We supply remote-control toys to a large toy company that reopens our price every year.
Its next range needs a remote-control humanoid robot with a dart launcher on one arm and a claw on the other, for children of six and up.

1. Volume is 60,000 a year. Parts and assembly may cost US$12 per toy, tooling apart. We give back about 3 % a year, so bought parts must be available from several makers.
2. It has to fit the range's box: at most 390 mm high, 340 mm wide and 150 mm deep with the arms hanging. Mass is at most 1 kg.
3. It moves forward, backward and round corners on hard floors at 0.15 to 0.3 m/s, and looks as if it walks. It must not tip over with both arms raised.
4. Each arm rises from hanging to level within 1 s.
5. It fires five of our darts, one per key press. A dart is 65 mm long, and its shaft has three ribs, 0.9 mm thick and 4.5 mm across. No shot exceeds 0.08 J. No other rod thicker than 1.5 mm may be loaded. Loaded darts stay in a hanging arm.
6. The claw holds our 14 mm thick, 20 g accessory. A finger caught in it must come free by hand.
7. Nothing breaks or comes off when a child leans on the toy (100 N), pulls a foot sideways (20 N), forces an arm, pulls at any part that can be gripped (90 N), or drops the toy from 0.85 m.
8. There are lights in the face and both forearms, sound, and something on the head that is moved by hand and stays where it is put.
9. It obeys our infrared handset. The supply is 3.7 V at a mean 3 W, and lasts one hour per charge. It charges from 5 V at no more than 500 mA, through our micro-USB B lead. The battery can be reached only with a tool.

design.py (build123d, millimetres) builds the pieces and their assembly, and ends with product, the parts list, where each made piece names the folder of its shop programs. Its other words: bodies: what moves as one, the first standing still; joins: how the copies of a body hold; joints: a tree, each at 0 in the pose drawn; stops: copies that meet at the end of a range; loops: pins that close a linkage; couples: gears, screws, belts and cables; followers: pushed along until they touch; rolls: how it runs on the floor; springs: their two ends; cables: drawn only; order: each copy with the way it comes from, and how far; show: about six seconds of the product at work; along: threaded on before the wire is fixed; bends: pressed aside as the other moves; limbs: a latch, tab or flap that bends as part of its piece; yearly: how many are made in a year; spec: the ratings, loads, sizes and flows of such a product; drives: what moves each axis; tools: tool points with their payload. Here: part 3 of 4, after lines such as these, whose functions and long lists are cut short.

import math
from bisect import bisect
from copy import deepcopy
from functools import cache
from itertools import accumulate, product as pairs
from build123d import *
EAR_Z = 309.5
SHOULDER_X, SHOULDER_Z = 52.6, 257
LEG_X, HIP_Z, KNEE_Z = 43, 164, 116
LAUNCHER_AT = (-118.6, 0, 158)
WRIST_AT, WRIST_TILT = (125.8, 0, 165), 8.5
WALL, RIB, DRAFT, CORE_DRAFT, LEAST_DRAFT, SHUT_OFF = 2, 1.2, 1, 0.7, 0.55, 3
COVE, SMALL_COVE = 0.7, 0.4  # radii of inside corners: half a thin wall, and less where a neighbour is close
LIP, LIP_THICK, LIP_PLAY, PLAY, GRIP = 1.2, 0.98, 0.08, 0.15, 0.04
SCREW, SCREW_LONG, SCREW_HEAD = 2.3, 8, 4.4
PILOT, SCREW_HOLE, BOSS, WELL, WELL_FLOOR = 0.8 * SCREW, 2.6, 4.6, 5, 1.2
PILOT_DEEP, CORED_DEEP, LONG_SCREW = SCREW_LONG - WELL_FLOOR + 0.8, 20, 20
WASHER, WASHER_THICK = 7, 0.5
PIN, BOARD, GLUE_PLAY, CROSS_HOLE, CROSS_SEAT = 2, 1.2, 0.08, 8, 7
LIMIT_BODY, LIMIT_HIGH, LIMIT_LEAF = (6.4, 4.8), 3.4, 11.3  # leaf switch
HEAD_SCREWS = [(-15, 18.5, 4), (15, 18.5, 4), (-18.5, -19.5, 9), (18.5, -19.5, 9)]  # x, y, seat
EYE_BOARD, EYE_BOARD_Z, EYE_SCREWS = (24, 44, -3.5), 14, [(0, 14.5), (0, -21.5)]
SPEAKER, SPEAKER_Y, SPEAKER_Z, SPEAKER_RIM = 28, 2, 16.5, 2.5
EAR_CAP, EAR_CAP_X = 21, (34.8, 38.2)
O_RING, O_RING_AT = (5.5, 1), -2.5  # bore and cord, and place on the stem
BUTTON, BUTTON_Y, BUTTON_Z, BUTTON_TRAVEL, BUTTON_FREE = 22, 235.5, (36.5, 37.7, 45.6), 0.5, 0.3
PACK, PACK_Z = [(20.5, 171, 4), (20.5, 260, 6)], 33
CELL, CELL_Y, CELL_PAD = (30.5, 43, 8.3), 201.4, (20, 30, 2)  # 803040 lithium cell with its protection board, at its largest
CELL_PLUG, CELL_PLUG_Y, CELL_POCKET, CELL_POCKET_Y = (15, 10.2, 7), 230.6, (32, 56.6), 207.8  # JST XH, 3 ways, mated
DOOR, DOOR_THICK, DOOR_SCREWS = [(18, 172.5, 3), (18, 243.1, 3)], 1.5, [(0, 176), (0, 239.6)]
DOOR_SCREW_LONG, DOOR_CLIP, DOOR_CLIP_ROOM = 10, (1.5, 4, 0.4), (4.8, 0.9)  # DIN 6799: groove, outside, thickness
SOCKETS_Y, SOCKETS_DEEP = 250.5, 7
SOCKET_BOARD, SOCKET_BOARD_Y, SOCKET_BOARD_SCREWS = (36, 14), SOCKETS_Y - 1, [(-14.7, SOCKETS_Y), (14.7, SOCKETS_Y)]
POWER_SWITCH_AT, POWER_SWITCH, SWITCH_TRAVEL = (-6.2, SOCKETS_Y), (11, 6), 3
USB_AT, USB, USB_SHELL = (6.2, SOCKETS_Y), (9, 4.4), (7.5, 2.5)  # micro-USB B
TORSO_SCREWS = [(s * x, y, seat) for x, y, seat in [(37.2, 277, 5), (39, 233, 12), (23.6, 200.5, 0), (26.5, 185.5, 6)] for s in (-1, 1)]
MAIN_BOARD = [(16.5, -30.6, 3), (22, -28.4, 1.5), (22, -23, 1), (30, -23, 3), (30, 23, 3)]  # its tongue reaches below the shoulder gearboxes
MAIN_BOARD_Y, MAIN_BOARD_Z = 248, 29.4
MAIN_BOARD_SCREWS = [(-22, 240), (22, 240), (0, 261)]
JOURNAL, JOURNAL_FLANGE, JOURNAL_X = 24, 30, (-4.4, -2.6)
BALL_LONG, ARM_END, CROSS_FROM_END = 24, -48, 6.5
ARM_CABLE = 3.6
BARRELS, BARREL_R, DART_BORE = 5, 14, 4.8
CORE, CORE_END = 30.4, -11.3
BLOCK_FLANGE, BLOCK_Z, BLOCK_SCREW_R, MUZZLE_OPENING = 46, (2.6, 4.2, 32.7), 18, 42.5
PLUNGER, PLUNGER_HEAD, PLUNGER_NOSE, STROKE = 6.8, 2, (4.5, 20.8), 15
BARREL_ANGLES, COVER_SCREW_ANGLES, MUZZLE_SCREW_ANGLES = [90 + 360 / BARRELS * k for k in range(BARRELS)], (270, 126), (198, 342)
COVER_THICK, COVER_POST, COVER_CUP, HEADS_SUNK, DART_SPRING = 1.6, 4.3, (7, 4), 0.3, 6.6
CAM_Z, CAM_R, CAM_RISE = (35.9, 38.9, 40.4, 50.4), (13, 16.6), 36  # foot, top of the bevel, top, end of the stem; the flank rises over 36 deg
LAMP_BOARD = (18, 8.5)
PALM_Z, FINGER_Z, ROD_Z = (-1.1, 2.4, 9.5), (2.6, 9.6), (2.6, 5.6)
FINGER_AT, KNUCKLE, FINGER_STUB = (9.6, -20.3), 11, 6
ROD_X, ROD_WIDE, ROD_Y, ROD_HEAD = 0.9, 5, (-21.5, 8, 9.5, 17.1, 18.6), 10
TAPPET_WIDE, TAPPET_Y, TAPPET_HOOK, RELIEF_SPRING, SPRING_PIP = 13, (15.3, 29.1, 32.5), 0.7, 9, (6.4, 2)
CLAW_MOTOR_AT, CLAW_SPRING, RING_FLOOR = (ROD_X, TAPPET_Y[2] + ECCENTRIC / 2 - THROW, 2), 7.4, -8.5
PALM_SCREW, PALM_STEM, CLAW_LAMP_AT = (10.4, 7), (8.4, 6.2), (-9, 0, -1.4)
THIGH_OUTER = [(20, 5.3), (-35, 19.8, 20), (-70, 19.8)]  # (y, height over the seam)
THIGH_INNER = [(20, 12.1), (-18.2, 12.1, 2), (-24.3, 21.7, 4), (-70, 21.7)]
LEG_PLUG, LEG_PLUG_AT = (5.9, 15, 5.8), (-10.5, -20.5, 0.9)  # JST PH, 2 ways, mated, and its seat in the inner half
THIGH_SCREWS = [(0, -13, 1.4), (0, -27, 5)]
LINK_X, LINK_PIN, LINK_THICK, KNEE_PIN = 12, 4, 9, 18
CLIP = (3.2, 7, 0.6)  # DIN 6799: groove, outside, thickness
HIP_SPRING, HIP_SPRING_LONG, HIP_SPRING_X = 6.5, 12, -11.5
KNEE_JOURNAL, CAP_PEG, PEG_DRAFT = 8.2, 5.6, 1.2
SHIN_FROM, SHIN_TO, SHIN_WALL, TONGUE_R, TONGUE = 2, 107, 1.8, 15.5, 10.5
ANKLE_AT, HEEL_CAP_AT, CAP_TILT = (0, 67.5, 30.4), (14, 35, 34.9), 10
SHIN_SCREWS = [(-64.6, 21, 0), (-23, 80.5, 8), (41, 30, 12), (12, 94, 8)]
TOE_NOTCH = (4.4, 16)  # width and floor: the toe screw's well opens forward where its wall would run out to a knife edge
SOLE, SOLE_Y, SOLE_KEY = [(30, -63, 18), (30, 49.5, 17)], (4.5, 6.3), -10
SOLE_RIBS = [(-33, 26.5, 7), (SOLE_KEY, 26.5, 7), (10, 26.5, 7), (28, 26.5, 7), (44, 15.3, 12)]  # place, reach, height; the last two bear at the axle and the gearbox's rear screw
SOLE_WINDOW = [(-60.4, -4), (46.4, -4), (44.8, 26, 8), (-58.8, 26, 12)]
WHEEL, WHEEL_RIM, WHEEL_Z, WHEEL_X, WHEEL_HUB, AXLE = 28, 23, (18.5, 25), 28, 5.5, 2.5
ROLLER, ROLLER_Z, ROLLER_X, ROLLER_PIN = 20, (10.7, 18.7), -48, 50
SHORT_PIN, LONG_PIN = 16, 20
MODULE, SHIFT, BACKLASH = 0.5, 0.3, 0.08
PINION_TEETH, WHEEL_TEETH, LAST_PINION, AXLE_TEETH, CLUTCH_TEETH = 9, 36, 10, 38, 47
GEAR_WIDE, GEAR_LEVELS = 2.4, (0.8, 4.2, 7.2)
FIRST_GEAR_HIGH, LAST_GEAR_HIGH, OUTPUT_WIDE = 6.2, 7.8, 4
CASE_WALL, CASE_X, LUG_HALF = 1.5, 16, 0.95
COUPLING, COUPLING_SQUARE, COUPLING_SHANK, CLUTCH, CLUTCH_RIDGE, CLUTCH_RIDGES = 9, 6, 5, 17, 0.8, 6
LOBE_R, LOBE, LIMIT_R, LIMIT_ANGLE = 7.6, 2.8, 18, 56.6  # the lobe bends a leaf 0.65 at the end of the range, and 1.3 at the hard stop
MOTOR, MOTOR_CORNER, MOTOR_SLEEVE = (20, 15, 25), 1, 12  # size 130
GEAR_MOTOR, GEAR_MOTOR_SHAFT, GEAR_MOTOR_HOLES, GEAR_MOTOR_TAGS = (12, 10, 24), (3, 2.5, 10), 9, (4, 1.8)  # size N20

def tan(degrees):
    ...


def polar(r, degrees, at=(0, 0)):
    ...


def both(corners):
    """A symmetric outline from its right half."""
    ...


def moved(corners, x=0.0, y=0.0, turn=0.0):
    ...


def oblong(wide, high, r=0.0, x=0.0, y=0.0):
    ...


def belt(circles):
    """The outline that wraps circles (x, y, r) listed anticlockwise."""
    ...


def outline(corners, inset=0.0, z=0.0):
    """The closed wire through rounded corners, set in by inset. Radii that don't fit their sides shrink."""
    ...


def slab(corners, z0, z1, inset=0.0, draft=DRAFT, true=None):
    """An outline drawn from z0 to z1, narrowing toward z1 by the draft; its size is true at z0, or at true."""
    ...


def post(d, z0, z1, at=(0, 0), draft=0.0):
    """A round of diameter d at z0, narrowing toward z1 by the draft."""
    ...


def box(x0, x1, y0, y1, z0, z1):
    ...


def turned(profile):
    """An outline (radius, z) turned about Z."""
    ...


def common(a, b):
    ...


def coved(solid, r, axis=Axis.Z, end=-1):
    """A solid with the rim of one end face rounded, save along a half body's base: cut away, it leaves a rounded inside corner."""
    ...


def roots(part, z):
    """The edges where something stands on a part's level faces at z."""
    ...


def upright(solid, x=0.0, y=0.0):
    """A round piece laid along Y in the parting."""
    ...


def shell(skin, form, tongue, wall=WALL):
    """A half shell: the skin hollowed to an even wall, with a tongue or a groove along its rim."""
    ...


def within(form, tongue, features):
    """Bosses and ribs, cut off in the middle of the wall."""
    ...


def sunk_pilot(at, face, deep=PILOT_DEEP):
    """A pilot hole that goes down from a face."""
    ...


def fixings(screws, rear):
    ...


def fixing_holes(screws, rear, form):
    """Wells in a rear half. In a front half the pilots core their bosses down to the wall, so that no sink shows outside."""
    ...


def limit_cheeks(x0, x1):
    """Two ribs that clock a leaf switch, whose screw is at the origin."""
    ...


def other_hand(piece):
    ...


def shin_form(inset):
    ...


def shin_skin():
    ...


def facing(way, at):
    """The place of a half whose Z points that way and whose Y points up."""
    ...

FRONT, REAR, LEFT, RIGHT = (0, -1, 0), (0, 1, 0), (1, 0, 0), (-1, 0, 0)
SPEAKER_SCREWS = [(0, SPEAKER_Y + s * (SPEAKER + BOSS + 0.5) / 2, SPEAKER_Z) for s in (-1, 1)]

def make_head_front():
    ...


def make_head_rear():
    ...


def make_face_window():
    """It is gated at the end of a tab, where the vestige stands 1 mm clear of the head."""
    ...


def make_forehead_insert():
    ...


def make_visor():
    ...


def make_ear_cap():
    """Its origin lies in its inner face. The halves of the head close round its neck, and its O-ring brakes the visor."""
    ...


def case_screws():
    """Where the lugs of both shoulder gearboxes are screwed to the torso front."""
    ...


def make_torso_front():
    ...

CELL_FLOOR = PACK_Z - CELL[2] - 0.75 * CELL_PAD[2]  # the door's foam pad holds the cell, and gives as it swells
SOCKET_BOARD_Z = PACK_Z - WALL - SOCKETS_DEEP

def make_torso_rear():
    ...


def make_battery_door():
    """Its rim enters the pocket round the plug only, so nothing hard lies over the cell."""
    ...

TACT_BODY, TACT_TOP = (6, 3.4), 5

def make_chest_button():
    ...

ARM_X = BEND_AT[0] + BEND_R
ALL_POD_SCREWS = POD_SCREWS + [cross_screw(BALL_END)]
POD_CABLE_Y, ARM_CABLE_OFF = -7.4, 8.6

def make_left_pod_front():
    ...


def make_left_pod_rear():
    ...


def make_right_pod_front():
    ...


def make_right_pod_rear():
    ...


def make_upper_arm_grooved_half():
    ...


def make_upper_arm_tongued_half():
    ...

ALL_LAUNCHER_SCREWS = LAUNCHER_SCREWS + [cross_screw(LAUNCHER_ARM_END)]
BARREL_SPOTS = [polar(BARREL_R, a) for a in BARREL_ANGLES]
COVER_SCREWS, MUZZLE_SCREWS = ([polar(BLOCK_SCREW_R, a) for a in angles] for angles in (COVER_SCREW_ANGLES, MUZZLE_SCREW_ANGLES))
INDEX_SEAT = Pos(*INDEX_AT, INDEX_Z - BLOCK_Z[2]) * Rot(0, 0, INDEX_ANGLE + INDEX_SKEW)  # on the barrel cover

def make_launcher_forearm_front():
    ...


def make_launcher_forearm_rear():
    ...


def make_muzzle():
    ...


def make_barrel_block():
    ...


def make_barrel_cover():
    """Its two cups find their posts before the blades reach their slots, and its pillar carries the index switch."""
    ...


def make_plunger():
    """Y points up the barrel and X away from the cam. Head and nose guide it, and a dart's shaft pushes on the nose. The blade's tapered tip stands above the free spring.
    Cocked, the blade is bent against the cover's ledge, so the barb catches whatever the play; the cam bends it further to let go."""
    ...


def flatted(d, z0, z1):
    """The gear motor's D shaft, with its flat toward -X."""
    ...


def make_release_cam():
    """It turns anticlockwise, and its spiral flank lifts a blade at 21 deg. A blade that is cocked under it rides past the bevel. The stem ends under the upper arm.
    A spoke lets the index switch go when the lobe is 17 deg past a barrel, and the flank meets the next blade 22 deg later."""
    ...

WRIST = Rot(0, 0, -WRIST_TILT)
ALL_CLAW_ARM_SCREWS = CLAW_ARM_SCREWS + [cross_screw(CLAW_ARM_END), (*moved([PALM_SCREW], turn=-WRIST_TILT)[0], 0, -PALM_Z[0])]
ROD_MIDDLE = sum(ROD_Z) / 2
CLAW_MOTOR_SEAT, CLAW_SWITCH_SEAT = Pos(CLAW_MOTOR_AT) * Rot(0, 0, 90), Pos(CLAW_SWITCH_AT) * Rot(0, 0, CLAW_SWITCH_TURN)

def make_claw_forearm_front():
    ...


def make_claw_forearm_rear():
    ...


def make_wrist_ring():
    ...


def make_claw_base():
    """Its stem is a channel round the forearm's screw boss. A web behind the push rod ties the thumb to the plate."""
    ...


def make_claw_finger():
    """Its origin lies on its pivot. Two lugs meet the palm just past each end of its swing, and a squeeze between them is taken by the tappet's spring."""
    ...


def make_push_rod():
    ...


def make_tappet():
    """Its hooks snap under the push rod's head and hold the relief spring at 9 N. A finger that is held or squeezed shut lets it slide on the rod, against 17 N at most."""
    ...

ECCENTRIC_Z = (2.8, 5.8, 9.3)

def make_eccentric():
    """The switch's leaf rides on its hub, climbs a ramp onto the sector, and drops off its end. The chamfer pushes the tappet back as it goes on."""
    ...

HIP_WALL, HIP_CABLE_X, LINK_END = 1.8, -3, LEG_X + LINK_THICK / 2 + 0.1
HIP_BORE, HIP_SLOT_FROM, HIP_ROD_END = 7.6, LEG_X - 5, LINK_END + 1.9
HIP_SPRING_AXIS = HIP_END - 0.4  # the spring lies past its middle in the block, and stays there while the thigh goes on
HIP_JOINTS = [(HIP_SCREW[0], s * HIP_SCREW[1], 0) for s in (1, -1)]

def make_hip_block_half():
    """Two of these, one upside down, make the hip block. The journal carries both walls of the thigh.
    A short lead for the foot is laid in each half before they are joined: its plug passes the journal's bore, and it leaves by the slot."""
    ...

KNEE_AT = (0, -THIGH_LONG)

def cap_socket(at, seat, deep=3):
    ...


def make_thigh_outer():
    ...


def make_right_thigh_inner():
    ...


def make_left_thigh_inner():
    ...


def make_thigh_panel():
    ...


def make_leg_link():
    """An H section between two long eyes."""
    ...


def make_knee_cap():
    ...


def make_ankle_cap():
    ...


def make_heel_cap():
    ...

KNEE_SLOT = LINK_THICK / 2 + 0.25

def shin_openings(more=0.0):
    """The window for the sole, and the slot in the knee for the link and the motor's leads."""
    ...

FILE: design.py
@cache
def shin_half(inner):
    half = SOLE[0][0]
    groove = lambda x, reach: box(x - 2, x + 2, (SOLE_Y[0] - 0.1) * (reach > SOLE_WINDOW[2][1]), SOLE_Y[1] + PLAY, 0, half + PLAY - 2 * (x == SOLE_KEY))
    ribs = [slab(oblong(1.4, high, 0, x, SOLE_Y[0] - 1.3 + high / 2), reach, 45, draft=-CORE_DRAFT).cut(groove(x, reach)) for x, reach, high in SOLE_RIBS]
    toe_rib = slab(oblong(4, BOSS - 0.6, 0, SHIN_SCREWS[0][0] - 3, SHIN_SCREWS[0][1]), LIP + 0.3, 30, draft=-CORE_DRAFT)
    pins = [((LINK_X, KNEE_Z), KNEE_SLOT, KNEE_PIN / 2 + 0.2, LINK_PIN + 0.03), ((ROLLER_X, ROLLER / 2), ROLLER_Z[1] + 0.3, ROLLER_PIN / 2 + 0.3, PIN + 0.12)]
    inside = [post(round(bore) + 3, z0, 45, at, -CORE_DRAFT) for at, z0, z1, bore in pins] + [toe_rib] * (not inner)
    with BuildPart() as shin:
        add(shell(shin_skin(), shin_form, inner, SHIN_WALL))
        add(shin_openings(), mode=Mode.SUBTRACT)
        add(within(shin_form, inner, fixings(SHIN_SCREWS, inner) + ribs + inside))
        add(fixing_holes(SHIN_SCREWS, inner, shin_form), mode=Mode.SUBTRACT)
        if inner:
            add(slab(oblong(WELL, TOE_NOTCH[0], 0, SHIN_SCREWS[0][0] - WELL / 2, SHIN_SCREWS[0][1]), TOE_NOTCH[1], 40, draft=-DRAFT), mode=Mode.SUBTRACT)
        add([post(bore, z1, z0 - 0.1, at, -CORE_DRAFT) for at, z0, z1, bore in pins] + [post(KNEE_JOURNAL + 0.45, 5, 12, (0, KNEE_Z))], mode=Mode.SUBTRACT)
        add([cap_socket(at, at[2], 7) for at in (ANKLE_AT, HEEL_CAP_AT)], mode=Mode.SUBTRACT)
    return shin.part


def make_left_shin_outer():
    return shin_half(False)


def make_left_shin_inner():
    return other_hand(shin_half(True))


def make_right_shin_outer():
    return other_hand(shin_half(False))


def make_right_shin_inner():
    return shin_half(True)


def sole_screws():
    return [(FOOT_CASE["lug_z"], WHEEL_X + at[0], WHEEL / 2 + at[1] - LUG_HALF) for at, way in FOOT_CASE["lugs"]]


def make_sole():
    under, top = SOLE_Y
    with BuildPart() as sole:
        with BuildSketch(Plane.XY.offset(under)):
            add(Face(outline(both(SOLE))))
            for (z0, z1), y, long in ((WHEEL_Z, WHEEL_X, 25), (ROLLER_Z, ROLLER_X, 20)):
                with Locations(*[(s * (z0 + z1) / 2, y) for s in (-1, 1)]):
                    RectangleRounded(z1 - z0 + 1.2, long, 0.5, mode=Mode.SUBTRACT)
            with Locations((FOOT_CASE["deep"] / 2, WHEEL_X - 3.5)):
                RectangleRounded(FOOT_CASE["deep"] + 2 * CASE_WALL + 0.8, 28, 1, mode=Mode.SUBTRACT)
            with Locations(*[(s * SOLE[0][0], SOLE_KEY) for s in (-1, 1)]):
                Rectangle(4, 1.8, mode=Mode.SUBTRACT)
        extrude(amount=top - under)
        add([post(BOSS, z, top, (x, y), -CORE_DRAFT) for x, y, z in sole_screws()])
        add([slab(oblong(wide, RIB, 0, 0, y), top + 2.5, top, draft=-DRAFT) for wide, (x, y, z) in zip((30, 50), sole_screws())])
        add(slab(oblong(2.6, 7, 0, -CASE_WALL - MOTOR[2] - 1.4, WHEEL_X + FOOT_CASE["motor"][0]), top, WHEEL / 2 + FOOT_CASE["motor"][1] - 5.5, draft=CORE_DRAFT))  # keeps the motor in its sleeve
        add([sunk_pilot((x, y), z, max(z - top, PILOT_DEEP)) for x, y, z in sole_screws()], mode=Mode.SUBTRACT)
    return sole.part


def hexagon(flats, z0, z1, draft=0.0):
    return slab([polar(flats / math.sqrt(3), a) for a in range(0, 360, 60)], z0, z1, draft=draft)


HUB_LONG, WHEEL_WIDE, WHEEL_FLANGE, AXLE_END = 4.6, WHEEL_Z[1] - WHEEL_Z[0], 0.9, WHEEL_Z[1] - 1.4


def make_wheel():
    rim, hub, lean = WHEEL_RIM / 2, WHEEL_HUB / 2, tan(CORE_DRAFT)
    with BuildPart() as wheel:
        add(turned([(0, -HUB_LONG), (hub - 0.4, -HUB_LONG), (hub - 0.05, 0.35 - HUB_LONG), (hub, 0), (rim + 1, 0), (rim + 0.98, WHEEL_FLANGE), (rim + 0.05, WHEEL_FLANGE, SMALL_COVE), (rim + 0.05 - 5.6 * lean, WHEEL_WIDE),
                    (rim - 1.4, WHEEL_WIDE), (rim - 1.5, 1.6, COVE), (hub + 0.1, 1.6, COVE), (hub, WHEEL_WIDE), (0, WHEEL_WIDE)]))
        add([hexagon(AXLE + GRIP, 0, WHEEL_WIDE - 1.1, 0.55), post(3, 0.01, -HUB_LONG - 1, draft=-DRAFT)], mode=Mode.SUBTRACT)
    return wheel.part


def make_tyre():
    """It is stretched 2.5 % onto its rim."""
    bore = 0.975 * WHEEL_RIM / 2
    with BuildPart() as tyre:
        add(turned([(bore + 0.06, 0, SMALL_COVE), (WHEEL / 2, 0, 0.8), (WHEEL / 2, WHEEL_WIDE - WHEEL_FLANGE, 0.8), (bore, WHEEL_WIDE - WHEEL_FLANGE)]))
    return tyre.part


def make_axle():
    with BuildPart() as axle:
        with BuildSketch():
            RegularPolygon(AXLE / 2, 6, major_radius=False)
        extrude(amount=AXLE_END, both=True)
    return axle.part


def make_roller():
    r, half = ROLLER / 2, (ROLLER_Z[1] - ROLLER_Z[0]) / 2
    side = [(r - 0.15, half, 0.7), (r - 1.6, half), (r - 1.7, 0.8), (2.4, 0.8), (2.3, half), ((PIN - GRIP) / 2, half)]
    with BuildPart() as roller:
        add(turned([(r, 0), *side, *[(c[0], -c[1], *c[2:]) for c in reversed(side)]]))
    return roller.part


# ================================================================ gearboxes
def apart(a, b):
    return MODULE * (a + b) / 2


STAGE = apart(PINION_TEETH, WHEEL_TEETH)
SHOULDER_PINS = [pin := polar(apart(LAST_PINION, CLUTCH_TEETH), -90), polar(STAGE, 195, pin)]
FOOT_PINS = [pin := polar(apart(LAST_PINION, AXLE_TEETH), 145), polar(STAGE, 180, pin)]
SHOULDER_CASE = {"deep": 15.4, "bush": 18.4, "pins": SHOULDER_PINS, "pin": LONG_PIN, "motor": polar(STAGE, -32, SHOULDER_PINS[0]), "screws": [(13.5, 7.8), (-13.5, 7.8), (-1, -28.6)],
                 "gears": [(0, 0), (1, 1), (0, 2)], "lugs": [((0, 18.8), 90), ((0, -36.4), -90)], "lug_z": 11, "lug_half": 7}
FOOT_CASE = {"deep": 12.2, "bush": WHEEL_Z[0] - 0.2, "pins": FOOT_PINS, "pin": SHORT_PIN, "motor": polar(STAGE, 160, FOOT_PINS[1]), "screws": [(2.5, 14), (-37.5, 13)],
             "gears": [(1, 0), (0, 1)], "lugs": [((15.4, 0), 0), ((-46.9, 10.7), 180)], "lug_z": 7.8, "lug_half": LUG_HALF}
SHOULDER_CASE["circles"] = [(*SHOULDER_CASE["screws"][0], 3.6), (0, 0, 14.4), (*SHOULDER_CASE["screws"][1], 3.6), (*SHOULDER_PINS[1], 11.4), (*SHOULDER_CASE["screws"][2], 3.6), (*SHOULDER_CASE["motor"], 11.8)]
FOOT_CASE["circles"] = [(0, 0, 11.9), (*FOOT_CASE["screws"][0], 3.6), (*FOOT_CASE["motor"], 11.8)]
PIN_FLOOR, CLUTCH_Z, SHANK_END, SQUARE_END = -2.3, (10.8, 12.6, 15.2), 2.7, 36.5
LIMIT_SEATS = [Rot(0, 0, -90 + s * LIMIT_ANGLE) * Pos(LIMIT_R, 0, SHOULDER_CASE["deep"] + CASE_WALL) for s in (-1, 1)]


def gear_teeth(count, shift, z0, z1):
    """A spur gear of pressure angle 20 deg; one tooth points along X."""
    pitch, involute = MODULE * count / 2, lambda a: math.tan(a) - a
    base, tip, root = pitch * math.cos(math.radians(20)), pitch + MODULE * (0.9 + shift), pitch - MODULE * (1.15 - shift)
    thick = MODULE * (math.pi / 2 + 2 * shift * tan(20)) - BACKLASH / 2
    half = lambda r: math.degrees(thick / 2 / pitch + involute(math.radians(20)) - involute(math.acos(min(base / r, 1))))
    start, edges = max(base, root), []
    for k in range(count):
        spot = lambda r, side, tooth=k: polar(r, 360 * tooth / count + side * half(r))
        for side in (-1, 1):
            edges.append(Edge.make_three_point_arc(*[spot(r, side) for r in (start, (start + tip) / 2, tip)]))
            edges += [Edge.make_line(spot(root, side), spot(start, side))] if start > root else []
        edges += [Edge.make_line(spot(tip, -1), spot(tip, 1)), Edge.make_line(spot(root, 1), spot(root, -1, k + 1))]
    return Pos(0, 0, z0) * Solid.extrude(Face(Wire(edges)), (0, 0, z1 - z0))


def make_motor_pinion():
    with BuildPart() as pinion:
        add(gear_teeth(PINION_TEETH, SHIFT, 0, 3.5))
        Hole((PIN - GRIP) / 2)
    return pinion.part


def compound_gear(teeth, high):
    with BuildPart() as gear:
        add([gear_teeth(WHEEL_TEETH, -SHIFT, 0, GEAR_WIDE), gear_teeth(teeth, SHIFT, GEAR_WIDE, high)])
        Hole((PIN + 0.08) / 2)
    return gear.part


def make_compound_gear():
    return compound_gear(PINION_TEETH, FIRST_GEAR_HIGH)


def make_last_compound_gear():
    return compound_gear(LAST_PINION, LAST_GEAR_HIGH)


AXLE_GEAR_Z = (0.2, 7.6, 11.9)


def make_axle_gear():
    foot, under, top = AXLE_GEAR_Z
    with BuildPart() as gear:
        add(gear_teeth(AXLE_TEETH, -SHIFT, under, top))
        add(post(14.6, under - 0.1, top - 2, draft=DRAFT), mode=Mode.SUBTRACT)
        add(post(4.95, top - 1, foot, draft=CORE_DRAFT))
        add([hexagon(AXLE - GRIP, top - 6, top + 1), post(2.95, top - 5.99, -1, draft=-CORE_DRAFT)], mode=Mode.SUBTRACT)
    return gear.part


def clutch_ridges(inner, outer):
    """Face teeth whose flanks rise at 50 deg. Greased, and under 18 to 24 N of spring, they start to lift at 0.2 N m and let go at 0.25."""
    half = (CLUTCH_RIDGE + 0.2) / tan(50)
    ridge = Plane.YZ * slab([(-half, CLUTCH_Z[1] - 0.2), (half, CLUTCH_Z[1] - 0.2), (0, CLUTCH_Z[1] + CLUTCH_RIDGE)], inner, outer, draft=0)
    return [Rot(0, 0, 360 * k / CLUTCH_RIDGES) * ridge for k in range(CLUTCH_RIDGES)]


def make_clutch_gear():
    under, web, top = CLUTCH_Z
    with BuildPart() as gear:
        add(gear_teeth(CLUTCH_TEETH, -SHIFT, under, under + OUTPUT_WIDE))
        add([post(CLUTCH + 1, web, top, draft=-DRAFT), post(COUPLING_SHANK + 0.1, under - 1, top)], mode=Mode.SUBTRACT)
        add(clutch_ridges(5, CLUTCH / 2 - 0.2))
    return gear.part


def make_coupling():
    under, web, top = CLUTCH_Z
    bush = SHOULDER_CASE["bush"] + 0.1
    with BuildPart() as coupling:
        add([post(CLUTCH, web, top), post(COUPLING, top, bush, draft=CORE_DRAFT), post(COUPLING_SHANK, web, SHANK_END, draft=CORE_DRAFT)])
        add(slab(oblong(COUPLING_SQUARE, COUPLING_SQUARE, 0.4), bush, SQUARE_END, draft=CORE_DRAFT))
        add(clutch_ridges(4.8, CLUTCH / 2 + 1) + [post(3.5, SQUARE_END + 0.1, web + 1.5, draft=CORE_DRAFT), post(PILOT + 0.08, SHANK_END - 0.01, web - 0.5, draft=CORE_DRAFT)], mode=Mode.SUBTRACT)
    return coupling.part


def make_switch_cam():
    """It slides onto the coupling's square, and its hub ends at the pod."""
    hub = SHOULDER_X + JOURNAL_X[0] - CASE_X - SHOULDER_CASE["bush"] - 0.4
    with BuildPart() as cam:
        with BuildSketch():
            Circle(5.5)
            with Locations((LOBE_R / 2, 0)):
                Rectangle(LOBE_R, LOBE - 1)
            with Locations((LOBE_R, 0)):
                Circle(LOBE / 2)
        extrude(amount=2.8, taper=DRAFT)
        add(post(10.4, 2.8, hub, draft=DRAFT))
        add(slab(oblong(COUPLING_SQUARE + 0.1, COUPLING_SQUARE + 0.1, 0.4), 0, hub + 1, draft=CORE_DRAFT), mode=Mode.SUBTRACT)
    return cam.part


def motor_can(inset, z0, z1, draft=0.0):
    """The section of a 130 motor, its flats facing X."""
    can = common(post(MOTOR[0] - 2 * inset, z0, z1, draft=draft), slab(oblong(MOTOR[1], 40), z0, z1, inset, draft)).solid()
    return can.fillet(MOTOR_CORNER - inset, [edge for edge in can.edges() if edge.geom_type != GeomType.CIRCLE and edge.bounding_box().size.Z > 1 and abs(abs(edge.center().X) - MOTOR[1] / 2 + inset) < 0.3])


def case_room(case, inset, floor):
    return slab(belt(case["circles"]), case["deep"], floor, inset, CORE_DRAFT)


def gear_case(case):
    """An open tub with two pins, a sleeve for the motor underneath, and two slotted lugs."""
    deep, motor, lug_z = case["deep"], Pos(case["motor"]), case["lug_z"]
    lug = slab(oblong(7.8, 2, x=-0.3), deep, lug_z - 3.6, draft=CORE_DRAFT)
    if case["lug_half"] > LUG_HALF:  # a sleeve, which keeps the torso's boss short enough to core
        lug = slab(oblong(3, 2, x=-3.5), deep, lug_z - 3.6, draft=CORE_DRAFT).fuse(slab(oblong(5.4, 2 * case["lug_half"], 0.5), deep, lug_z - 2.6, draft=CORE_DRAFT, true=lug_z))
    lug = lug.cut(upright(post(SCREW_HOLE, -8, 8)).moved(Pos(0, 0, lug_z)), slab(oblong(SCREW_HOLE, 16), lug_z, 0, draft=-DRAFT))
    room = case_room(case, CASE_WALL, 0).cut(*[post(BOSS, deep, -0.5, at, -CORE_DRAFT) for at in case["screws"]]).solid()
    corners = [edge for edge in room.edges() if edge.center().Z < 0.1 or (edge.center().Z < deep - 1 and edge.geom_type != GeomType.LINE)]  # round the floor, and beside the bosses
    with BuildPart() as tub:
        add([box(-60, 60, -60, 60, -CASE_WALL, deep), motor * motor_can(-1.4, -CASE_WALL, -CASE_WALL - MOTOR_SLEEVE, CORE_DRAFT)])
        fillet(roots(tub.part, -CASE_WALL), COVE)
        add(case_room(case, 0, -CASE_WALL - MOTOR_SLEEVE - 1), mode=Mode.INTERSECT)
        add([Pos(at) * Rot(0, 0, way) * lug for at, way in case["lugs"]])
        add(room.fillet(COVE, corners), mode=Mode.SUBTRACT)
        add([post(BOSS, -1, PIN_FLOOR - 0.8, at, DRAFT) for at in case["pins"]])
        for pin, level in case["gears"][:2]:  # each lowest gear rests on a boss, or on a post clear of its neighbour
            here, other = (Vector(case["pins"][k]) for k in (pin, 1 - pin))
            add(post(3, GEAR_LEVELS[level] - 0.2, -0.5, tuple(here + (here - other).normalized() * 4.5), -DRAFT) if level else post(4.5, GEAR_LEVELS[0] - 0.2, -0.5, tuple(here)))
        add([post(PIN - 0.03, PIN_FLOOR, 1, at) for at in case["pins"]] + [sunk_pilot(at, deep) for at in case["screws"]], mode=Mode.SUBTRACT)
        add([motor * post(6.1, -2, 1), motor * coved(motor_can(GRIP, -CASE_WALL, -20, -0.6), SMALL_COVE)], mode=Mode.SUBTRACT)
    return tub.part


def make_shoulder_gear_case():
    return gear_case(SHOULDER_CASE)


def axle_bore(mouth, floor):
    return post(WHEEL_HUB + 0.2, mouth, floor, draft=CORE_DRAFT)


def make_foot_gear_case():
    with BuildPart() as tub:
        add(gear_case(FOOT_CASE))
        add(post(WHEEL_HUB + 2.8, -FOOT_CASE["bush"], -CASE_WALL, draft=-CORE_DRAFT))
        fillet(tub.edges(Select.LAST).group_by(Axis.Z)[-1], COVE)
        add([axle_bore(-FOOT_CASE["bush"], -CASE_WALL), post(3.4, -2, 1)], mode=Mode.SUBTRACT)
    return tub.part


def gear_cover(case, pin, gear_top):
    """A plate on the tub's two pins, with a boss that keeps the short gear down on its pin."""
    deep, tip = case["deep"], PIN_FLOOR + case["pin"] + 0.2
    with BuildPart() as cover:
        add(slab(belt(case["circles"]), deep, deep + CASE_WALL, draft=0))
        add([post(BOSS, deep, tip + 1, at) for at in case["pins"]] + [post(BOSS, gear_top + 0.2, deep + 0.5, case["pins"][pin], -DRAFT)])
        add([post(PIN + 0.03, 0, tip, at) for at in case["pins"]] + [post(SCREW_HOLE, deep - 1, deep + 3, at) for at in case["screws"]], mode=Mode.SUBTRACT)
    return cover.part


def make_shoulder_gear_cover():
    deep, cheek = SHOULDER_CASE["deep"], LIMIT_BODY[0] / 2 - 0.5
    plate = slab(belt(SHOULDER_CASE["circles"]), deep, deep + 5, draft=0)
    with BuildPart() as cover:
        add(gear_cover(SHOULDER_CASE, 1, GEAR_LEVELS[1] + FIRST_GEAR_HIGH))
        add([post(COUPLING + 3, deep, SHOULDER_CASE["bush"])] + [common(seat * post(BOSS - 0.3, -6.1, -1, draft=-DRAFT), case_room(SHOULDER_CASE, CASE_WALL + 0.1, 0)) for seat in LIMIT_SEATS])
        add([common(seat * rib, plate) for seat in LIMIT_SEATS for rib in limit_cheeks(-cheek, cheek)])
        add([post(COUPLING + 0.12, deep - 1, 20)] + [seat * sunk_pilot((0, 0), 0, 5.2) for seat in LIMIT_SEATS], mode=Mode.SUBTRACT)
    return cover.part


def make_foot_gear_cover():
    deep = FOOT_CASE["deep"]
    with BuildPart() as cover:
        add(gear_cover(FOOT_CASE, 1, GEAR_LEVELS[0] + FIRST_GEAR_HIGH))
        add(post(WHEEL_HUB + 2.8, FOOT_CASE["bush"], deep + 0.5, draft=-DRAFT))
        add([axle_bore(FOOT_CASE["bush"], deep + CASE_WALL), post(3.4, deep - 1, deep + 2), post(10, deep - 1, deep + 0.4)], mode=Mode.SUBTRACT)
    return cover.part


SPRINGS = {  # wire, outside, active coils, free length, fitted length
    "hip": (0.55, HIP_SPRING, 4, 15, HIP_SPRING_LONG),
    "clutch": (0.9, 7.2, 4, 10.9, CLUTCH_Z[0] - SHANK_END),
    "dart": (0.55, DART_SPRING, 10, 28, BLOCK_Z[2] - BLOCK_Z[1] - PLUNGER_HEAD),
    "claw": (0.6, CLAW_SPRING, 8, 24, ROD_Y[1] - RING_FLOOR),
    "relief": (0.8, RELIEF_SPRING, 4, 15.3, TAPPET_Y[1] - ROD_Y[4])}


def coil(name):
    wire, outside, _, _, fitted = SPRINGS[name]
    with BuildPart() as spring:
        with BuildSketch():
            Circle(outside / 2)
            Circle(outside / 2 - wire, mode=Mode.SUBTRACT)
        extrude(amount=fitted)
    return spring.part


def make_hip_spring():
    return coil("hip")


def make_clutch_spring():
    return coil("clutch")


def make_dart_spring():
    return coil("dart")


def make_claw_spring():
    return coil("claw")


def make_relief_spring():
    return coil("relief")


BOARD_HOLE = 2.7
BOARDS = {  # outline and screw holes about the board's origin
    "main": (both(MAIN_BOARD), moved(MAIN_BOARD_SCREWS, y=-MAIN_BOARD_Y)),
    "socket": (oblong(*SOCKET_BOARD, 2), moved(SOCKET_BOARD_SCREWS, y=-SOCKET_BOARD_Y)),
    "eye": (oblong(*EYE_BOARD[:2], 4), moved(EYE_SCREWS, y=-EYE_BOARD[2])),
    "lamp": (oblong(*LAMP_BOARD, 3), [(0, 0)])}
XH, PH, ZH = 2.5, 2, 1.5  # pitches of the JST plugs, for 3, 2 and 1 A
PLUGS = {  # on the main board, in the open below the shoulder gearboxes or between them: x, y, turn, pins, pitch
    "sockets": (-12.2, -26.2, 0, 4, XH), "cell": (0.9, -26.2, 0, 3, XH), "left foot": (10.4, -25.4, 0, 2, PH), "right foot": (17.8, -25.4, 0, 2, PH),
    "left shoulder": (-9.2, 6.2, 270, 5, PH), "right shoulder": (9.2, 6.2, 90, 5, PH),
    "claw": (-11.5, 19.6, 0, 4, ZH), "head": (-1.35, 19.6, 0, 6, ZH), "launcher": (10.75, 19.6, 0, 5, ZH)}  # unlike leads have unlike plugs
EYE_PLUG, LAMP_PADS, SOCKET_PADS = (0, -10.5), [(-4.7, 1.5), (4.7, -1.5)], [(10.6 - 4.2 * k, -4.6) for k in range(4)]
SWITCH_PINS, SWITCH_PIN_HOLE = [(POWER_SWITCH_AT[0] + 3 * k, SOCKETS_Y - SOCKET_BOARD_Y) for k in (-1, 0, 1)], 1.1


def bare_board(name, pin_holes=()):
    corners, holes = BOARDS[name]
    with BuildPart() as board:
        with BuildSketch():
            add(Face(outline(corners)))
            for d, places in ((BOARD_HOLE, holes), *pin_holes):
                with Locations(*places):
                    Circle(d / 2, mode=Mode.SUBTRACT)
        extrude(amount=BOARD)
    return board.part


def make_socket_board():
    return bare_board("socket", [(SWITCH_PIN_HOLE, SWITCH_PINS)])


def make_main_board():
    return bare_board("main")


def make_eye_board():
    return bare_board("eye")


def make_lamp_board():
    return bare_board("lamp")


# ================================================================ bought parts
def pan_screw(profile, recess):
    top = profile[-1][1]
    with BuildPart() as screw:
        add(turned(profile))
        add([box(-a, a, -b, b, top * 0.45, top + 1) for a, b in ((recess, recess / 4), (recess / 4, recess))], mode=Mode.SUBTRACT)
    return screw.part


def make_screw(long):
    return pan_screw([(0, -long), (0.25, -long), (SCREW / 2, 1.84 - long), (SCREW / 2, 0), (SCREW_HEAD / 2, 0), (SCREW_HEAD / 2, 1.1), (1.45, 1.91), (0, 1.91)], 1.1)


def make_door_screw():
    """A captive tapping screw: the clip in its groove keeps it in the door."""
    r, neck, under, long = SCREW / 2, DOOR_CLIP[0] / 2, -DOOR_THICK - 0.1, DOOR_SCREW_LONG
    groove = [(r, under - DOOR_CLIP[2] - 0.05), (neck, under - DOOR_CLIP[2] - 0.05), (neck, under), (r, under)]
    return pan_screw([(0, -long), (0.6, -long), (r, 1 - long), *groove, (r, 0), (SCREW_HEAD / 2, 0), (SCREW_HEAD / 2, 1.1), (1.45, 1.91), (0, 1.91)], 1.1)


def make_motor_screw():
    return pan_screw([(0, -3), (0.6, -3), (0.8, -2.8), (0.8, 0), (1.6, 0), (1.6, 0.58), (1, 1.3), (0, 1.3)], 0.8)


def make_washer():
    with BuildPart() as washer:
        Cylinder(WASHER / 2, WASHER_THICK, align=(Align.CENTER, Align.CENTER, Align.MIN))
        Hole(1.6)
    return washer.part


def make_o_ring():
    with BuildPart() as ring:
        Torus(sum(O_RING) / 2, O_RING[1] / 2)
    return ring.part


def make_cable_sleeve():
    """Both halves of the upper arm hold it in their end wall, and it guides the four cores."""
    bore, neck, flange = 1, ARM_CABLE / 2, ARM_CABLE / 2 + 0.8
    with BuildPart() as sleeve:
        add(turned([(bore, -1), (flange, -1, 0.4), (flange, 0), (neck, 0), (neck, WALL), (flange, WALL), (flange, WALL + 1, 0.4), (bore, WALL + 1)]))
    return sleeve.part


def make_hip_rod():
    """Both leg links hang on it, and its clips keep the legs on their journals."""
    r, groove, end = LINK_PIN / 2, CLIP[0] / 2, LINK_END + CLIP[2] + 0.05
    side = [(r, LINK_END), (groove, LINK_END), (groove, end), (r, end), (r, HIP_ROD_END - 0.4), (r - 0.4, HIP_ROD_END), (0, HIP_ROD_END)]
    with BuildPart() as rod:
        add(turned(side + [(x, -z) for x, z in reversed(side)]))
    return rod.part


def make_clip(groove, outside, thick):
    with BuildPart() as clip:
        with BuildSketch():
            Circle(outside / 2)
            Circle(groove / 2, mode=Mode.SUBTRACT)
            Rectangle(outside, 0.875 * groove, align=(Align.MIN, Align.CENTER), mode=Mode.SUBTRACT)
        extrude(amount=thick)
    return clip.part


def dowel(long, d=PIN):
    with BuildPart() as pin:
        Cylinder(d / 2, long, align=(Align.CENTER, Align.CENTER, Align.MIN))
        chamfer(pin.edges().filter_by(GeomType.CIRCLE), d / 10)
    return pin.part


def make_motor():
    with BuildPart() as motor:
        add([coved(motor_can(0, -MOTOR[2], 0), COVE), post(10, -MOTOR[2] - 2, -MOTOR[2]), post(6, 0, 1.6)])
        add([box(x - 1, x + 1, 6, 6.4, -MOTOR[2] - 2, -MOTOR[2]) for x in (-4, 4)])
        add(post(PIN + 0.06, -MOTOR[2], 2), mode=Mode.SUBTRACT)
    return motor.part


def make_motor_shaft():
    with BuildPart() as shaft:
        add(post(PIN, 0.1 - MOTOR[2], 9.5))
    return shaft.part


def make_gear_motor():
    wide, high, long = GEAR_MOTOR
    with BuildPart() as motor:
        add([slab(oblong(wide, high), -9, 0, draft=0), common(post(wide, -long, -9), box(-9, 9, -high / 2, high / 2, -long, 0)), post(4, 0, 0.7), post(5, -long, -long - 1.2)])
        add([box(x - 0.15, x + 0.15, -0.7, 0.7, -long, -long - GEAR_MOTOR_TAGS[1]) for x in (-GEAR_MOTOR_TAGS[0], GEAR_MOTOR_TAGS[0])])
        add([post(GEAR_MOTOR_SHAFT[0] + 0.06, -8, 1)] + [post(1.6, -2, 1, (s * GEAR_MOTOR_HOLES / 2, 0)) for s in (-1, 1)], mode=Mode.SUBTRACT)
    return motor.part


def make_gear_motor_shaft():
    with BuildPart() as shaft:
        add([post(GEAR_MOTOR_SHAFT[0], -7.9, 0.75), flatted(GEAR_MOTOR_SHAFT[0], 0.75, GEAR_MOTOR_SHAFT[2])])
    return shaft.part


def make_limit_switch():
    """Its screw is at the origin, and its leaf points along -X."""
    with BuildPart() as switch:
        add([slab(oblong(*LIMIT_BODY, 0.5), 0, LIMIT_HIGH, draft=0), box(-LIMIT_LEAF, -3, -0.12, 0.12, 0.7, LIMIT_HIGH)])
        Hole(SCREW_HOLE / 2)
    return switch.part


def make_speaker():
    with BuildPart() as speaker:
        add(turned([(0, -2.5), (6.5, -2.5), (6.5, 0), (SPEAKER / 2, 0), (SPEAKER / 2, SPEAKER_RIM), (SPEAKER / 2 - 1.5, SPEAKER_RIM), (4, 1), (0, 1.6)]))
    return speaker.part


def make_cell():
    with BuildPart() as cell:
        Box(*CELL, align=(Align.CENTER, Align.CENTER, Align.MIN))
        fillet(cell.edges().filter_by(Axis.Y), 1.5)
    return cell.part


def make_cell_pad():
    with BuildPart() as pad:
        Box(*CELL_PAD, align=(Align.CENTER, Align.CENTER, Align.MAX))
    return pad.part


def make_inline_plug(*size):
    with BuildPart() as plug:
        Box(*size, align=(Align.CENTER, Align.CENTER, Align.MIN))
    return plug.part


def make_button_switch():
    with BuildPart() as switch:
        Box(TACT_BODY[0], TACT_BODY[0], TACT_BODY[1], align=(Align.CENTER, Align.CENTER, Align.MIN))
        add(post(2.6, 1, 4), mode=Mode.SUBTRACT)
    return switch.part


def make_button_switch_plunger():
    with BuildPart() as plunger:
        add([post(2.5, 1.8, TACT_TOP), post(3.5, TACT_BODY[1] + BUTTON_TRAVEL, TACT_TOP)])
    return plunger.part


def make_power_switch():
    with BuildPart() as switch:
        add([slab(oblong(*POWER_SWITCH), -SOCKETS_DEEP, 0, draft=0)] + [box(x - 0.4, x + 0.4, -0.2, 0.2, -SOCKETS_DEEP - BOARD - 1, -SOCKETS_DEEP) for x in (-3, 0, 3)])
        add(slab(oblong(5 + SWITCH_TRAVEL, 4.1), -2.1, 0, draft=0), mode=Mode.SUBTRACT)
    return switch.part


def make_power_switch_knob():
    with BuildPart() as knob:
        add([slab(oblong(5, 4), -2.05, -0.05, draft=0), slab(oblong(3, 3), -0.05, 4, draft=0)])
    return knob.part


def make_charging_socket():
    with BuildPart() as socket:
        add([slab(oblong(*USB), -SOCKETS_DEEP, 0, draft=0), slab(oblong(*USB_SHELL, 0.8), 0, WALL + 0.3, draft=0)])
        add(slab(oblong(6.9, 1.9, 0.5), WALL - 3.5, WALL + 1, draft=0), mode=Mode.SUBTRACT)  # micro-USB B
        add(box(-2.5, 2.5, -0.1, 0.5, WALL - 3.5, WALL - 0.5))
    return socket.part


# ================================================================ places; of a pair, the left one comes first
HANDS, OVER, UP, DOWN = {"left": 1, "right": -1}, Rot(180, 0, 0), (0, 0, 1), (0, 0, -1)
OUTWARD, INWARD = (LEFT, RIGHT), (RIGHT, LEFT)


def paired(ways, x, y, z):
    return [facing(way, (s * x, y, z)) for way, s in zip(ways, HANDS.values())]


HEAD_FRONT, HEAD_REAR = (facing(way, (0, 0, EAR_Z)) for way in (FRONT, REAR))
EARS = paired((FRONT, REAR), EAR_CAP_X[0], 0, EAR_Z)
TORSO_FRONT, TORSO_REAR = (facing(way, (0, 0, 0)) for way in (FRONT, REAR))
POD_FRONTS, POD_REARS = (paired((way, way), SHOULDER_X, 0, SHOULDER_Z) for way in (FRONT, REAR))
LAUNCHER_FRONT, LAUNCHER_REAR, BARREL = facing(FRONT, LAUNCHER_AT), facing(REAR, LAUNCHER_AT), Pos(LAUNCHER_AT)
CLAW_FRONT, CLAW_REAR = (facing(way, WRIST_AT) for way in (FRONT, REAR))
CLAW = CLAW_FRONT * WRIST
RING = CLAW * Rot(-90, 0, 0)
HIP_HALVES = [facing(LEFT, (0, 0, HIP_Z)) * Rot(turn, 0, 0) for turn in (0, 180)]
THIGHS_OUT, THIGHS_IN = (paired(ways, LEG_X, 0, HIP_Z) for ways in (OUTWARD, INWARD))
SHINS_OUT, SHINS_IN = (paired(ways, LEG_X, 0, 0) for ways in (OUTWARD, INWARD))
SOLES = [Pos(s * LEG_X, 0, 0) for s in HANDS.values()]
SHOULDER_BOXES, FOOT_BOXES = paired(OUTWARD, CASE_X, 0, SHOULDER_Z), paired((LEFT, LEFT), LEG_X, WHEEL_X, WHEEL / 2)
ROLLER_PLACES = paired((LEFT, LEFT), LEG_X, ROLLER_X, ROLLER / 2)
PLUNGERS = [BARREL * Rot(0, 0, a) * Pos(BARREL_R, 0, BLOCK_Z[1]) * Rot(90, 0, 0) for a in BARREL_ANGLES]
COUPLING_TURN, CAM_TURN, PINION_Z = 45, 258, 0.5
LAUNCHER_MOTOR, CLAW_MOTOR = BARREL * Pos(0, 0, BLOCK_Z[2]), CLAW * CLAW_MOTOR_SEAT
GEAR_MOTOR_SHAFTS = [LAUNCHER_MOTOR * Rot(0, 0, CAM_TURN), CLAW_MOTOR]
LAMP_BOARDS = [BARREL * Pos(0, 0, CORE_END) * OVER, RING * Pos(CLAW_LAMP_AT) * Pos(0, 0, BOARD) * Rot(0, 0, 90) * OVER]
MAIN_BOARD_PLACE = TORSO_FRONT * Pos(0, MAIN_BOARD_Y, MAIN_BOARD_Z + BOARD) * Rot(0, 180, 0)
EYE_BOARD_PLACE = HEAD_FRONT * Pos(0, EYE_BOARD[2], EYE_BOARD_Z)
BUTTON_SWITCH_PLACE = TORSO_FRONT * Pos(0, BUTTON_Y, MAIN_BOARD_Z + BOARD)
CELL_PLUG_PLACE = TORSO_REAR * Pos(0, CELL_PLUG_Y, CELL_FLOOR)
POWER_SWITCH_PLACE, USB_PLACE = (TORSO_REAR * Pos(*at, PACK_Z - WALL) for at in (POWER_SWITCH_AT, USB_AT))
SOCKET_BOARD_PLACE, DOOR_PLACE = TORSO_REAR * Pos(0, SOCKET_BOARD_Y, SOCKET_BOARD_Z - BOARD), TORSO_REAR * Pos(0, CELL_POCKET_Y, PACK_Z)
DOOR_SCREW_PLACES = [TORSO_REAR * Pos(*at, PACK_Z + DOOR_THICK) for at in DOOR_SCREWS]

LEG_PLUGS = [frame * Pos(-s * LEG_PLUG_AT[0], LEG_PLUG_AT[1], LEG_PLUG_AT[2] - LEG_PLUG[2]) for frame, s in zip(THIGHS_IN, HANDS.values())]
LIMITS = [frame * seat for frame in SHOULDER_BOXES for seat in LIMIT_SEATS] + [CLAW * CLAW_SWITCH_SEAT, LAUNCHER_MOTOR * INDEX_SEAT]
HIP_SPRINGS = [Pos(s * HIP_SPRING_AXIS, HIP_SPRING_X, HIP_Z - HIP_SPRING_LONG / 2) for s in HANDS.values()]
CLAW_SPRING_PLACE = RING * Pos(ROD_X, -ROD_MIDDLE, RING_FLOOR)
DART_SPRINGS = [BARREL * Pos(*at, BLOCK_Z[1] + PLUNGER_HEAD) for at in BARREL_SPOTS]
SHIN_SIDES = [(SHINS_OUT[0], 1), (SHINS_IN[0], -1), (SHINS_OUT[1], -1), (SHINS_IN[1], 1)]


def train(frame, case, teeth, turn):
    """The places of a gearbox's compound gears and motor pinion, from the output back, each turned into mesh with the one before."""
    here, pinion, places = (0, 0), LAST_PINION, []
    for at, z in [(case["pins"][pin], GEAR_LEVELS[level]) for pin, level in reversed(case["gears"])] + [(case["motor"], PINION_Z)]:
        line = math.degrees(math.atan2(at[1] - here[1], at[0] - here[0]))
        turn = line + 180 - 180 / pinion + (line - turn) * teeth / pinion
        places.append(frame * Pos(*at, z) * Rot(0, 0, turn))
        here, teeth, pinion = at, WHEEL_TEETH, PINION_TEETH
    return places


GEARBOXES = [(frame, SHOULDER_CASE) for frame in SHOULDER_BOXES] + [(frame, FOOT_CASE) for frame in FOOT_BOXES]
GEARBOX_NAMES = [f"{side} {what}" for what in ("shoulder", "wheels") for side in HANDS]
TRAINS = [train(frame, SHOULDER_CASE, CLUTCH_TEETH, COUPLING_TURN) for frame in SHOULDER_BOXES] + [train(frame, FOOT_CASE, AXLE_TEETH, 0) for frame in FOOT_BOXES]
MOTORS = [frame * Pos(*case["motor"], -CASE_WALL) for frame, case in GEARBOXES]
WHEELS = [frame * turn * Pos(0, 0, WHEEL_Z[0]) for frame in FOOT_BOXES for turn in (Pos(), OVER)]


def sunk(frame, screws, hand=1):
    """Screws on the floors of a half shell's wells."""
    return [frame * Pos(hand * x, y, sum(gap) - seat + WELL_FLOOR) for x, y, seat, *gap in screws]


WASHERS = {"speaker": [HEAD_REAR * Pos(at) * OVER for at in SPEAKER_SCREWS], "finger": [CLAW * Pos(*FINGER_AT, PALM_Z[0] - 0.2) * OVER]}
SCREWS = {
    "eye board": [HEAD_FRONT * Pos(*at, EYE_BOARD_Z) * OVER for at in EYE_SCREWS],
    "head": sunk(HEAD_REAR, HEAD_SCREWS),
    "main board": [TORSO_FRONT * Pos(*at, MAIN_BOARD_Z) * OVER for at in MAIN_BOARD_SCREWS],
    "torso": sunk(TORSO_REAR, TORSO_SCREWS),
    "socket board": [TORSO_REAR * Pos(*at, SOCKET_BOARD_Z - BOARD) * OVER for at in SOCKET_BOARD_SCREWS],
    "hip block": [place for frame in HIP_HALVES for place in sunk(frame, HIP_JOINTS[:1])],
    "launcher lamp": [LAMP_BOARDS[0] * Pos(0, 0, BOARD)],
    "muzzle": [BARREL * Pos(*at, BLOCK_Z[1]) for at in MUZZLE_SCREWS],
    "barrel cover": [BARREL * Pos(*at, BLOCK_Z[2] + COVER_THICK) for at in COVER_SCREWS],
    "claw lamp": [LAMP_BOARDS[1] * OVER],
    "claw switch": [LIMITS[4] * Pos(0, 0, LIMIT_HIGH)],
    "left forearm": sunk(CLAW_REAR, ALL_CLAW_ARM_SCREWS, -1),
    "right forearm": sunk(LAUNCHER_REAR, ALL_LAUNCHER_SCREWS, -1)}
for k, (side, s) in enumerate(HANDS.items()):
    WASHERS[f"{side} clutch"] = [SHOULDER_BOXES[k] * Pos(0, 0, SHANK_END) * OVER]
    SCREWS[f"{side} limit switches"] = [place * Pos(0, 0, LIMIT_HIGH) for place in LIMITS[2 * k:2 * k + 2]]
    SCREWS[f"{side} pod"] = sunk(POD_REARS[k], ALL_POD_SCREWS, -s)
    SCREWS[f"{side} thigh"] = sunk(THIGHS_OUT[k], THIGH_SCREWS)
    SCREWS[f"{side} shin"] = sunk(SHINS_IN[k], SHIN_SCREWS, -s)
    SCREWS[f"{side} sole"] = [SOLES[k] * Pos(x, y, z + 2 * LUG_HALF) for x, y, z in sole_screws()]
SCREWS |= {f"{name} cover": [frame * Pos(*at, case["deep"] + CASE_WALL) for at in case["screws"]] for name, (frame, case) in zip(GEARBOX_NAMES, GEARBOXES)}
SCREWS |= {group: [place * Pos(0, 0, WASHER_THICK) for place in places] for group, places in WASHERS.items()}
LONG_SCREWS = {"gearbox lugs": [TORSO_REAR * Pos(at) for at in case_screws()], "index switch": [LIMITS[5] * Pos(0, 0, LIMIT_HIGH)]}

if __name__ == "__main__":
    screw, long_screw, washer, compound = make_screw(SCREW_LONG), make_screw(LONG_SCREW), make_washer(), make_compound_gear()
    assembly = Compound(children=[
        TORSO_FRONT * make_torso_front(),  # Torso front-1
        TORSO_REAR * make_torso_rear(),  # Torso rear-1
        TORSO_FRONT * Pos(0, BUTTON_Y, BUTTON_Z[0]) * make_chest_button(),  # Chest button-1
        MAIN_BOARD_PLACE * make_main_board(),  # Main board-1
        BUTTON_SWITCH_PLACE * make_button_switch(),  # Standby switch-1
        BUTTON_SWITCH_PLACE * make_button_switch_plunger(),  # Standby switch plunger-1
        SOCKET_BOARD_PLACE * make_socket_board(),  # Socket board-1
        POWER_SWITCH_PLACE * make_power_switch(),  # Power switch-1
        POWER_SWITCH_PLACE * Pos(-SWITCH_TRAVEL / 2, 0) * make_power_switch_knob(),  # Power switch knob-1
        USB_PLACE * make_charging_socket(),  # Charging socket-1
        TORSO_REAR * Pos(0, CELL_Y, CELL_FLOOR) * make_cell(),  # Cell-1
        CELL_PLUG_PLACE * make_inline_plug(*CELL_PLUG),  # Cell plug-1
        DOOR_PLACE * make_battery_door(),  # Battery door-1
        TORSO_REAR * Pos(0, CELL_Y, PACK_Z) * make_cell_pad(),  # Cell pad-1
        *[place * make_door_screw() for place in DOOR_SCREW_PLACES],  # Door screw
        *[place * Pos(0, 0, -DOOR_THICK - 0.12 - DOOR_CLIP[2]) * make_clip(*DOOR_CLIP) for place in DOOR_SCREW_PLACES],  # Door clip
        HEAD_FRONT * make_head_front(),  # Head front-1
        HEAD_REAR * make_head_rear(),  # Head rear-1
        HEAD_FRONT * make_face_window(),  # Face window-1
        HEAD_FRONT * make_forehead_insert(),  # Forehead insert-1
        EYE_BOARD_PLACE * make_eye_board(),  # Eye board-1
        HEAD_REAR * Pos(0, SPEAKER_Y, SPEAKER_Z) * make_speaker(),  # Speaker-1
        Pos(0, 0, EAR_Z) * make_visor(),  # Visor-1
        *[place * make_ear_cap() for place in EARS],  # Ear cap
        *[place * Pos(O_RING_AT, 0) * Rot(0, 90, 0) * make_o_ring() for place in EARS],  # O-ring
        *[place * make_shoulder_gear_case() for place in SHOULDER_BOXES],  # Shoulder gear case
        *[place * make_shoulder_gear_cover() for place in SHOULDER_BOXES],  # Shoulder gear cover
        *[place * make_motor() for place in MOTORS],  # Motor
        *[place * make_motor_shaft() for place in MOTORS],  # Motor shaft
        *[places[-1] * make_motor_pinion() for places in TRAINS],  # Motor pinion
        *[place * compound for places in TRAINS for place in places[1:-1]],  # Compound gear
        *[places[0] * make_last_compound_gear() for places in TRAINS],  # Last compound gear
        *[frame * Pos(*at, PIN_FLOOR) * dowel(LONG_PIN) for frame in SHOULDER_BOXES for at in SHOULDER_PINS],  # Shoulder gear pin
        *[frame * Rot(0, 0, COUPLING_TURN) * make_clutch_gear() for frame in SHOULDER_BOXES],  # Clutch gear
        *[frame * Rot(0, 0, COUPLING_TURN) * make_coupling() for frame in SHOULDER_BOXES],  # Coupling
        *[frame * Pos(0, 0, SHANK_END) * make_clutch_spring() for frame in SHOULDER_BOXES],  # Clutch spring
        *[frame * Pos(0, 0, SHOULDER_CASE["bush"] + 0.1) * Rot(0, 0, s * COUPLING_TURN - 90) * make_switch_cam() for frame, s in zip(SHOULDER_BOXES, HANDS.values())],  # Switch cam
        *[place * make_limit_switch() for place in LIMITS],  # Limit switch
        POD_FRONTS[0] * make_left_pod_front(),  # Left pod front-1
        POD_REARS[0] * make_left_pod_rear(),  # Left pod rear-1
        POD_FRONTS[1] * make_right_pod_front(),  # Right pod front-1
        POD_REARS[1] * make_right_pod_rear(),  # Right pod rear-1
        *[place * make_upper_arm_grooved_half() for place in (POD_FRONTS[0], POD_REARS[1])],  # Upper arm grooved half
        *[place * make_upper_arm_tongued_half() for place in (POD_REARS[0], POD_FRONTS[1])],  # Upper arm tongued half
        *[Pos(s * (SHOULDER_X + ARM_X - ARM_CABLE_OFF), 0, SHOULDER_Z + ARM_END) * make_cable_sleeve() for s in HANDS.values()],  # Cable sleeve
        LAUNCHER_FRONT * make_launcher_forearm_front(),  # Launcher forearm front-1
        LAUNCHER_REAR * make_launcher_forearm_rear(),  # Launcher forearm rear-1
        BARREL * make_muzzle(),  # Muzzle-1
        BARREL * make_barrel_block(),  # Barrel block-1
        LAUNCHER_MOTOR * make_barrel_cover(),  # Barrel cover-1
        *[place * make_plunger() for place in PLUNGERS],  # Plunger
        *[place * make_dart_spring() for place in DART_SPRINGS],  # Dart spring
        BARREL * Pos(0, 0, CAM_Z[0]) * Rot(0, 0, CAM_TURN) * make_release_cam(),  # Release cam-1
        *[place * make_gear_motor() for place in (LAUNCHER_MOTOR, CLAW_MOTOR)],  # Gear motor
        *[place * make_gear_motor_shaft() for place in GEAR_MOTOR_SHAFTS],  # Gear motor shaft
        *[LAUNCHER_MOTOR * Pos(s * GEAR_MOTOR_HOLES / 2, 0, COVER_THICK - HEADS_SUNK) * make_motor_screw() for s in (-1, 1)],  # Motor screw
        *[place * make_lamp_board() for place in LAMP_BOARDS],  # Lamp board
        CLAW_FRONT * make_claw_forearm_front(),  # Claw forearm front-1
        CLAW_REAR * make_claw_forearm_rear(),  # Claw forearm rear-1
        RING * make_wrist_ring(),  # Wrist ring-1
        CLAW * make_claw_base(),  # Claw base-1
        CLAW * Pos(FINGER_AT) * make_claw_finger(),  # Claw finger-1
        CLAW * Pos(ROD_X, 0, ROD_Z[0]) * make_push_rod(),  # Push rod-1
        CLAW_SPRING_PLACE * make_claw_spring(),  # Claw spring-1
        CLAW * Pos(ROD_X, 0, ROD_Z[0]) * make_tappet(),  # Tappet-1
        RING * Pos(ROD_X, -ROD_MIDDLE, ROD_Y[4]) * make_relief_spring(),  # Relief spring-1
        GEAR_MOTOR_SHAFTS[1] * Pos(0, 0, ECCENTRIC_Z[0] - CLAW_MOTOR_AT[2]) * make_eccentric(),  # Eccentric-1
        *[place * make_hip_block_half() for place in HIP_HALVES],  # Hip block half
        HIP_HALVES[0] * Pos(LINK_X, 0) * make_hip_rod(),  # Hip rod-1
        *[place * Pos(LINK_X, 0, LINK_END) * Rot(0, 0, 180) * make_clip(*CLIP) for place in HIP_HALVES],  # Hip clip
        *[place * make_hip_spring() for place in HIP_SPRINGS],  # Hip spring
        *[place * make_thigh_outer() for place in THIGHS_OUT],  # Thigh outer
        THIGHS_IN[0] * make_left_thigh_inner(),  # Left thigh inner-1
        THIGHS_IN[1] * make_right_thigh_inner(),  # Right thigh inner-1
        *[place * make_thigh_panel() for place in THIGHS_OUT],  # Thigh panel
        *[place * make_inline_plug(*LEG_PLUG) for place in LEG_PLUGS],  # Leg plug
        *[place * make_leg_link() for place in paired(INWARD, LEG_X, LINK_X, HIP_Z)],  # Leg link
        *[frame * Pos(*KNEE_AT, side[-1][1]) * make_knee_cap() for frames in zip(THIGHS_OUT, THIGHS_IN) for frame, side in zip(frames, (THIGH_OUTER, THIGH_INNER))],  # Knee cap
        *[place * Pos(0, 0, -KNEE_PIN / 2) * dowel(KNEE_PIN, LINK_PIN) for place in paired(INWARD, LEG_X, LINK_X, KNEE_Z)],  # Link pin
        SHINS_OUT[0] * make_left_shin_outer(),  # Left shin outer-1
        SHINS_IN[0] * make_left_shin_inner(),  # Left shin inner-1
        SHINS_OUT[1] * make_right_shin_outer(),  # Right shin outer-1
        SHINS_IN[1] * make_right_shin_inner(),  # Right shin inner-1
        *[frame * Pos(ANKLE_AT) * make_ankle_cap() for frame, hand in SHIN_SIDES],  # Ankle cap
        *[frame * Pos(hand * HEEL_CAP_AT[0], *HEEL_CAP_AT[1:]) * make_heel_cap() for frame, hand in SHIN_SIDES],  # Heel cap
        *[place * make_sole() for place in SOLES],  # Sole
        *[place * make_foot_gear_case() for place in FOOT_BOXES],  # Foot gear case
        *[place * make_foot_gear_cover() for place in FOOT_BOXES],  # Foot gear cover
        *[frame * Pos(*at, PIN_FLOOR) * dowel(SHORT_PIN) for frame in FOOT_BOXES for at in FOOT_PINS],  # Foot gear pin
        *[place * make_axle_gear() for place in FOOT_BOXES],  # Axle gear
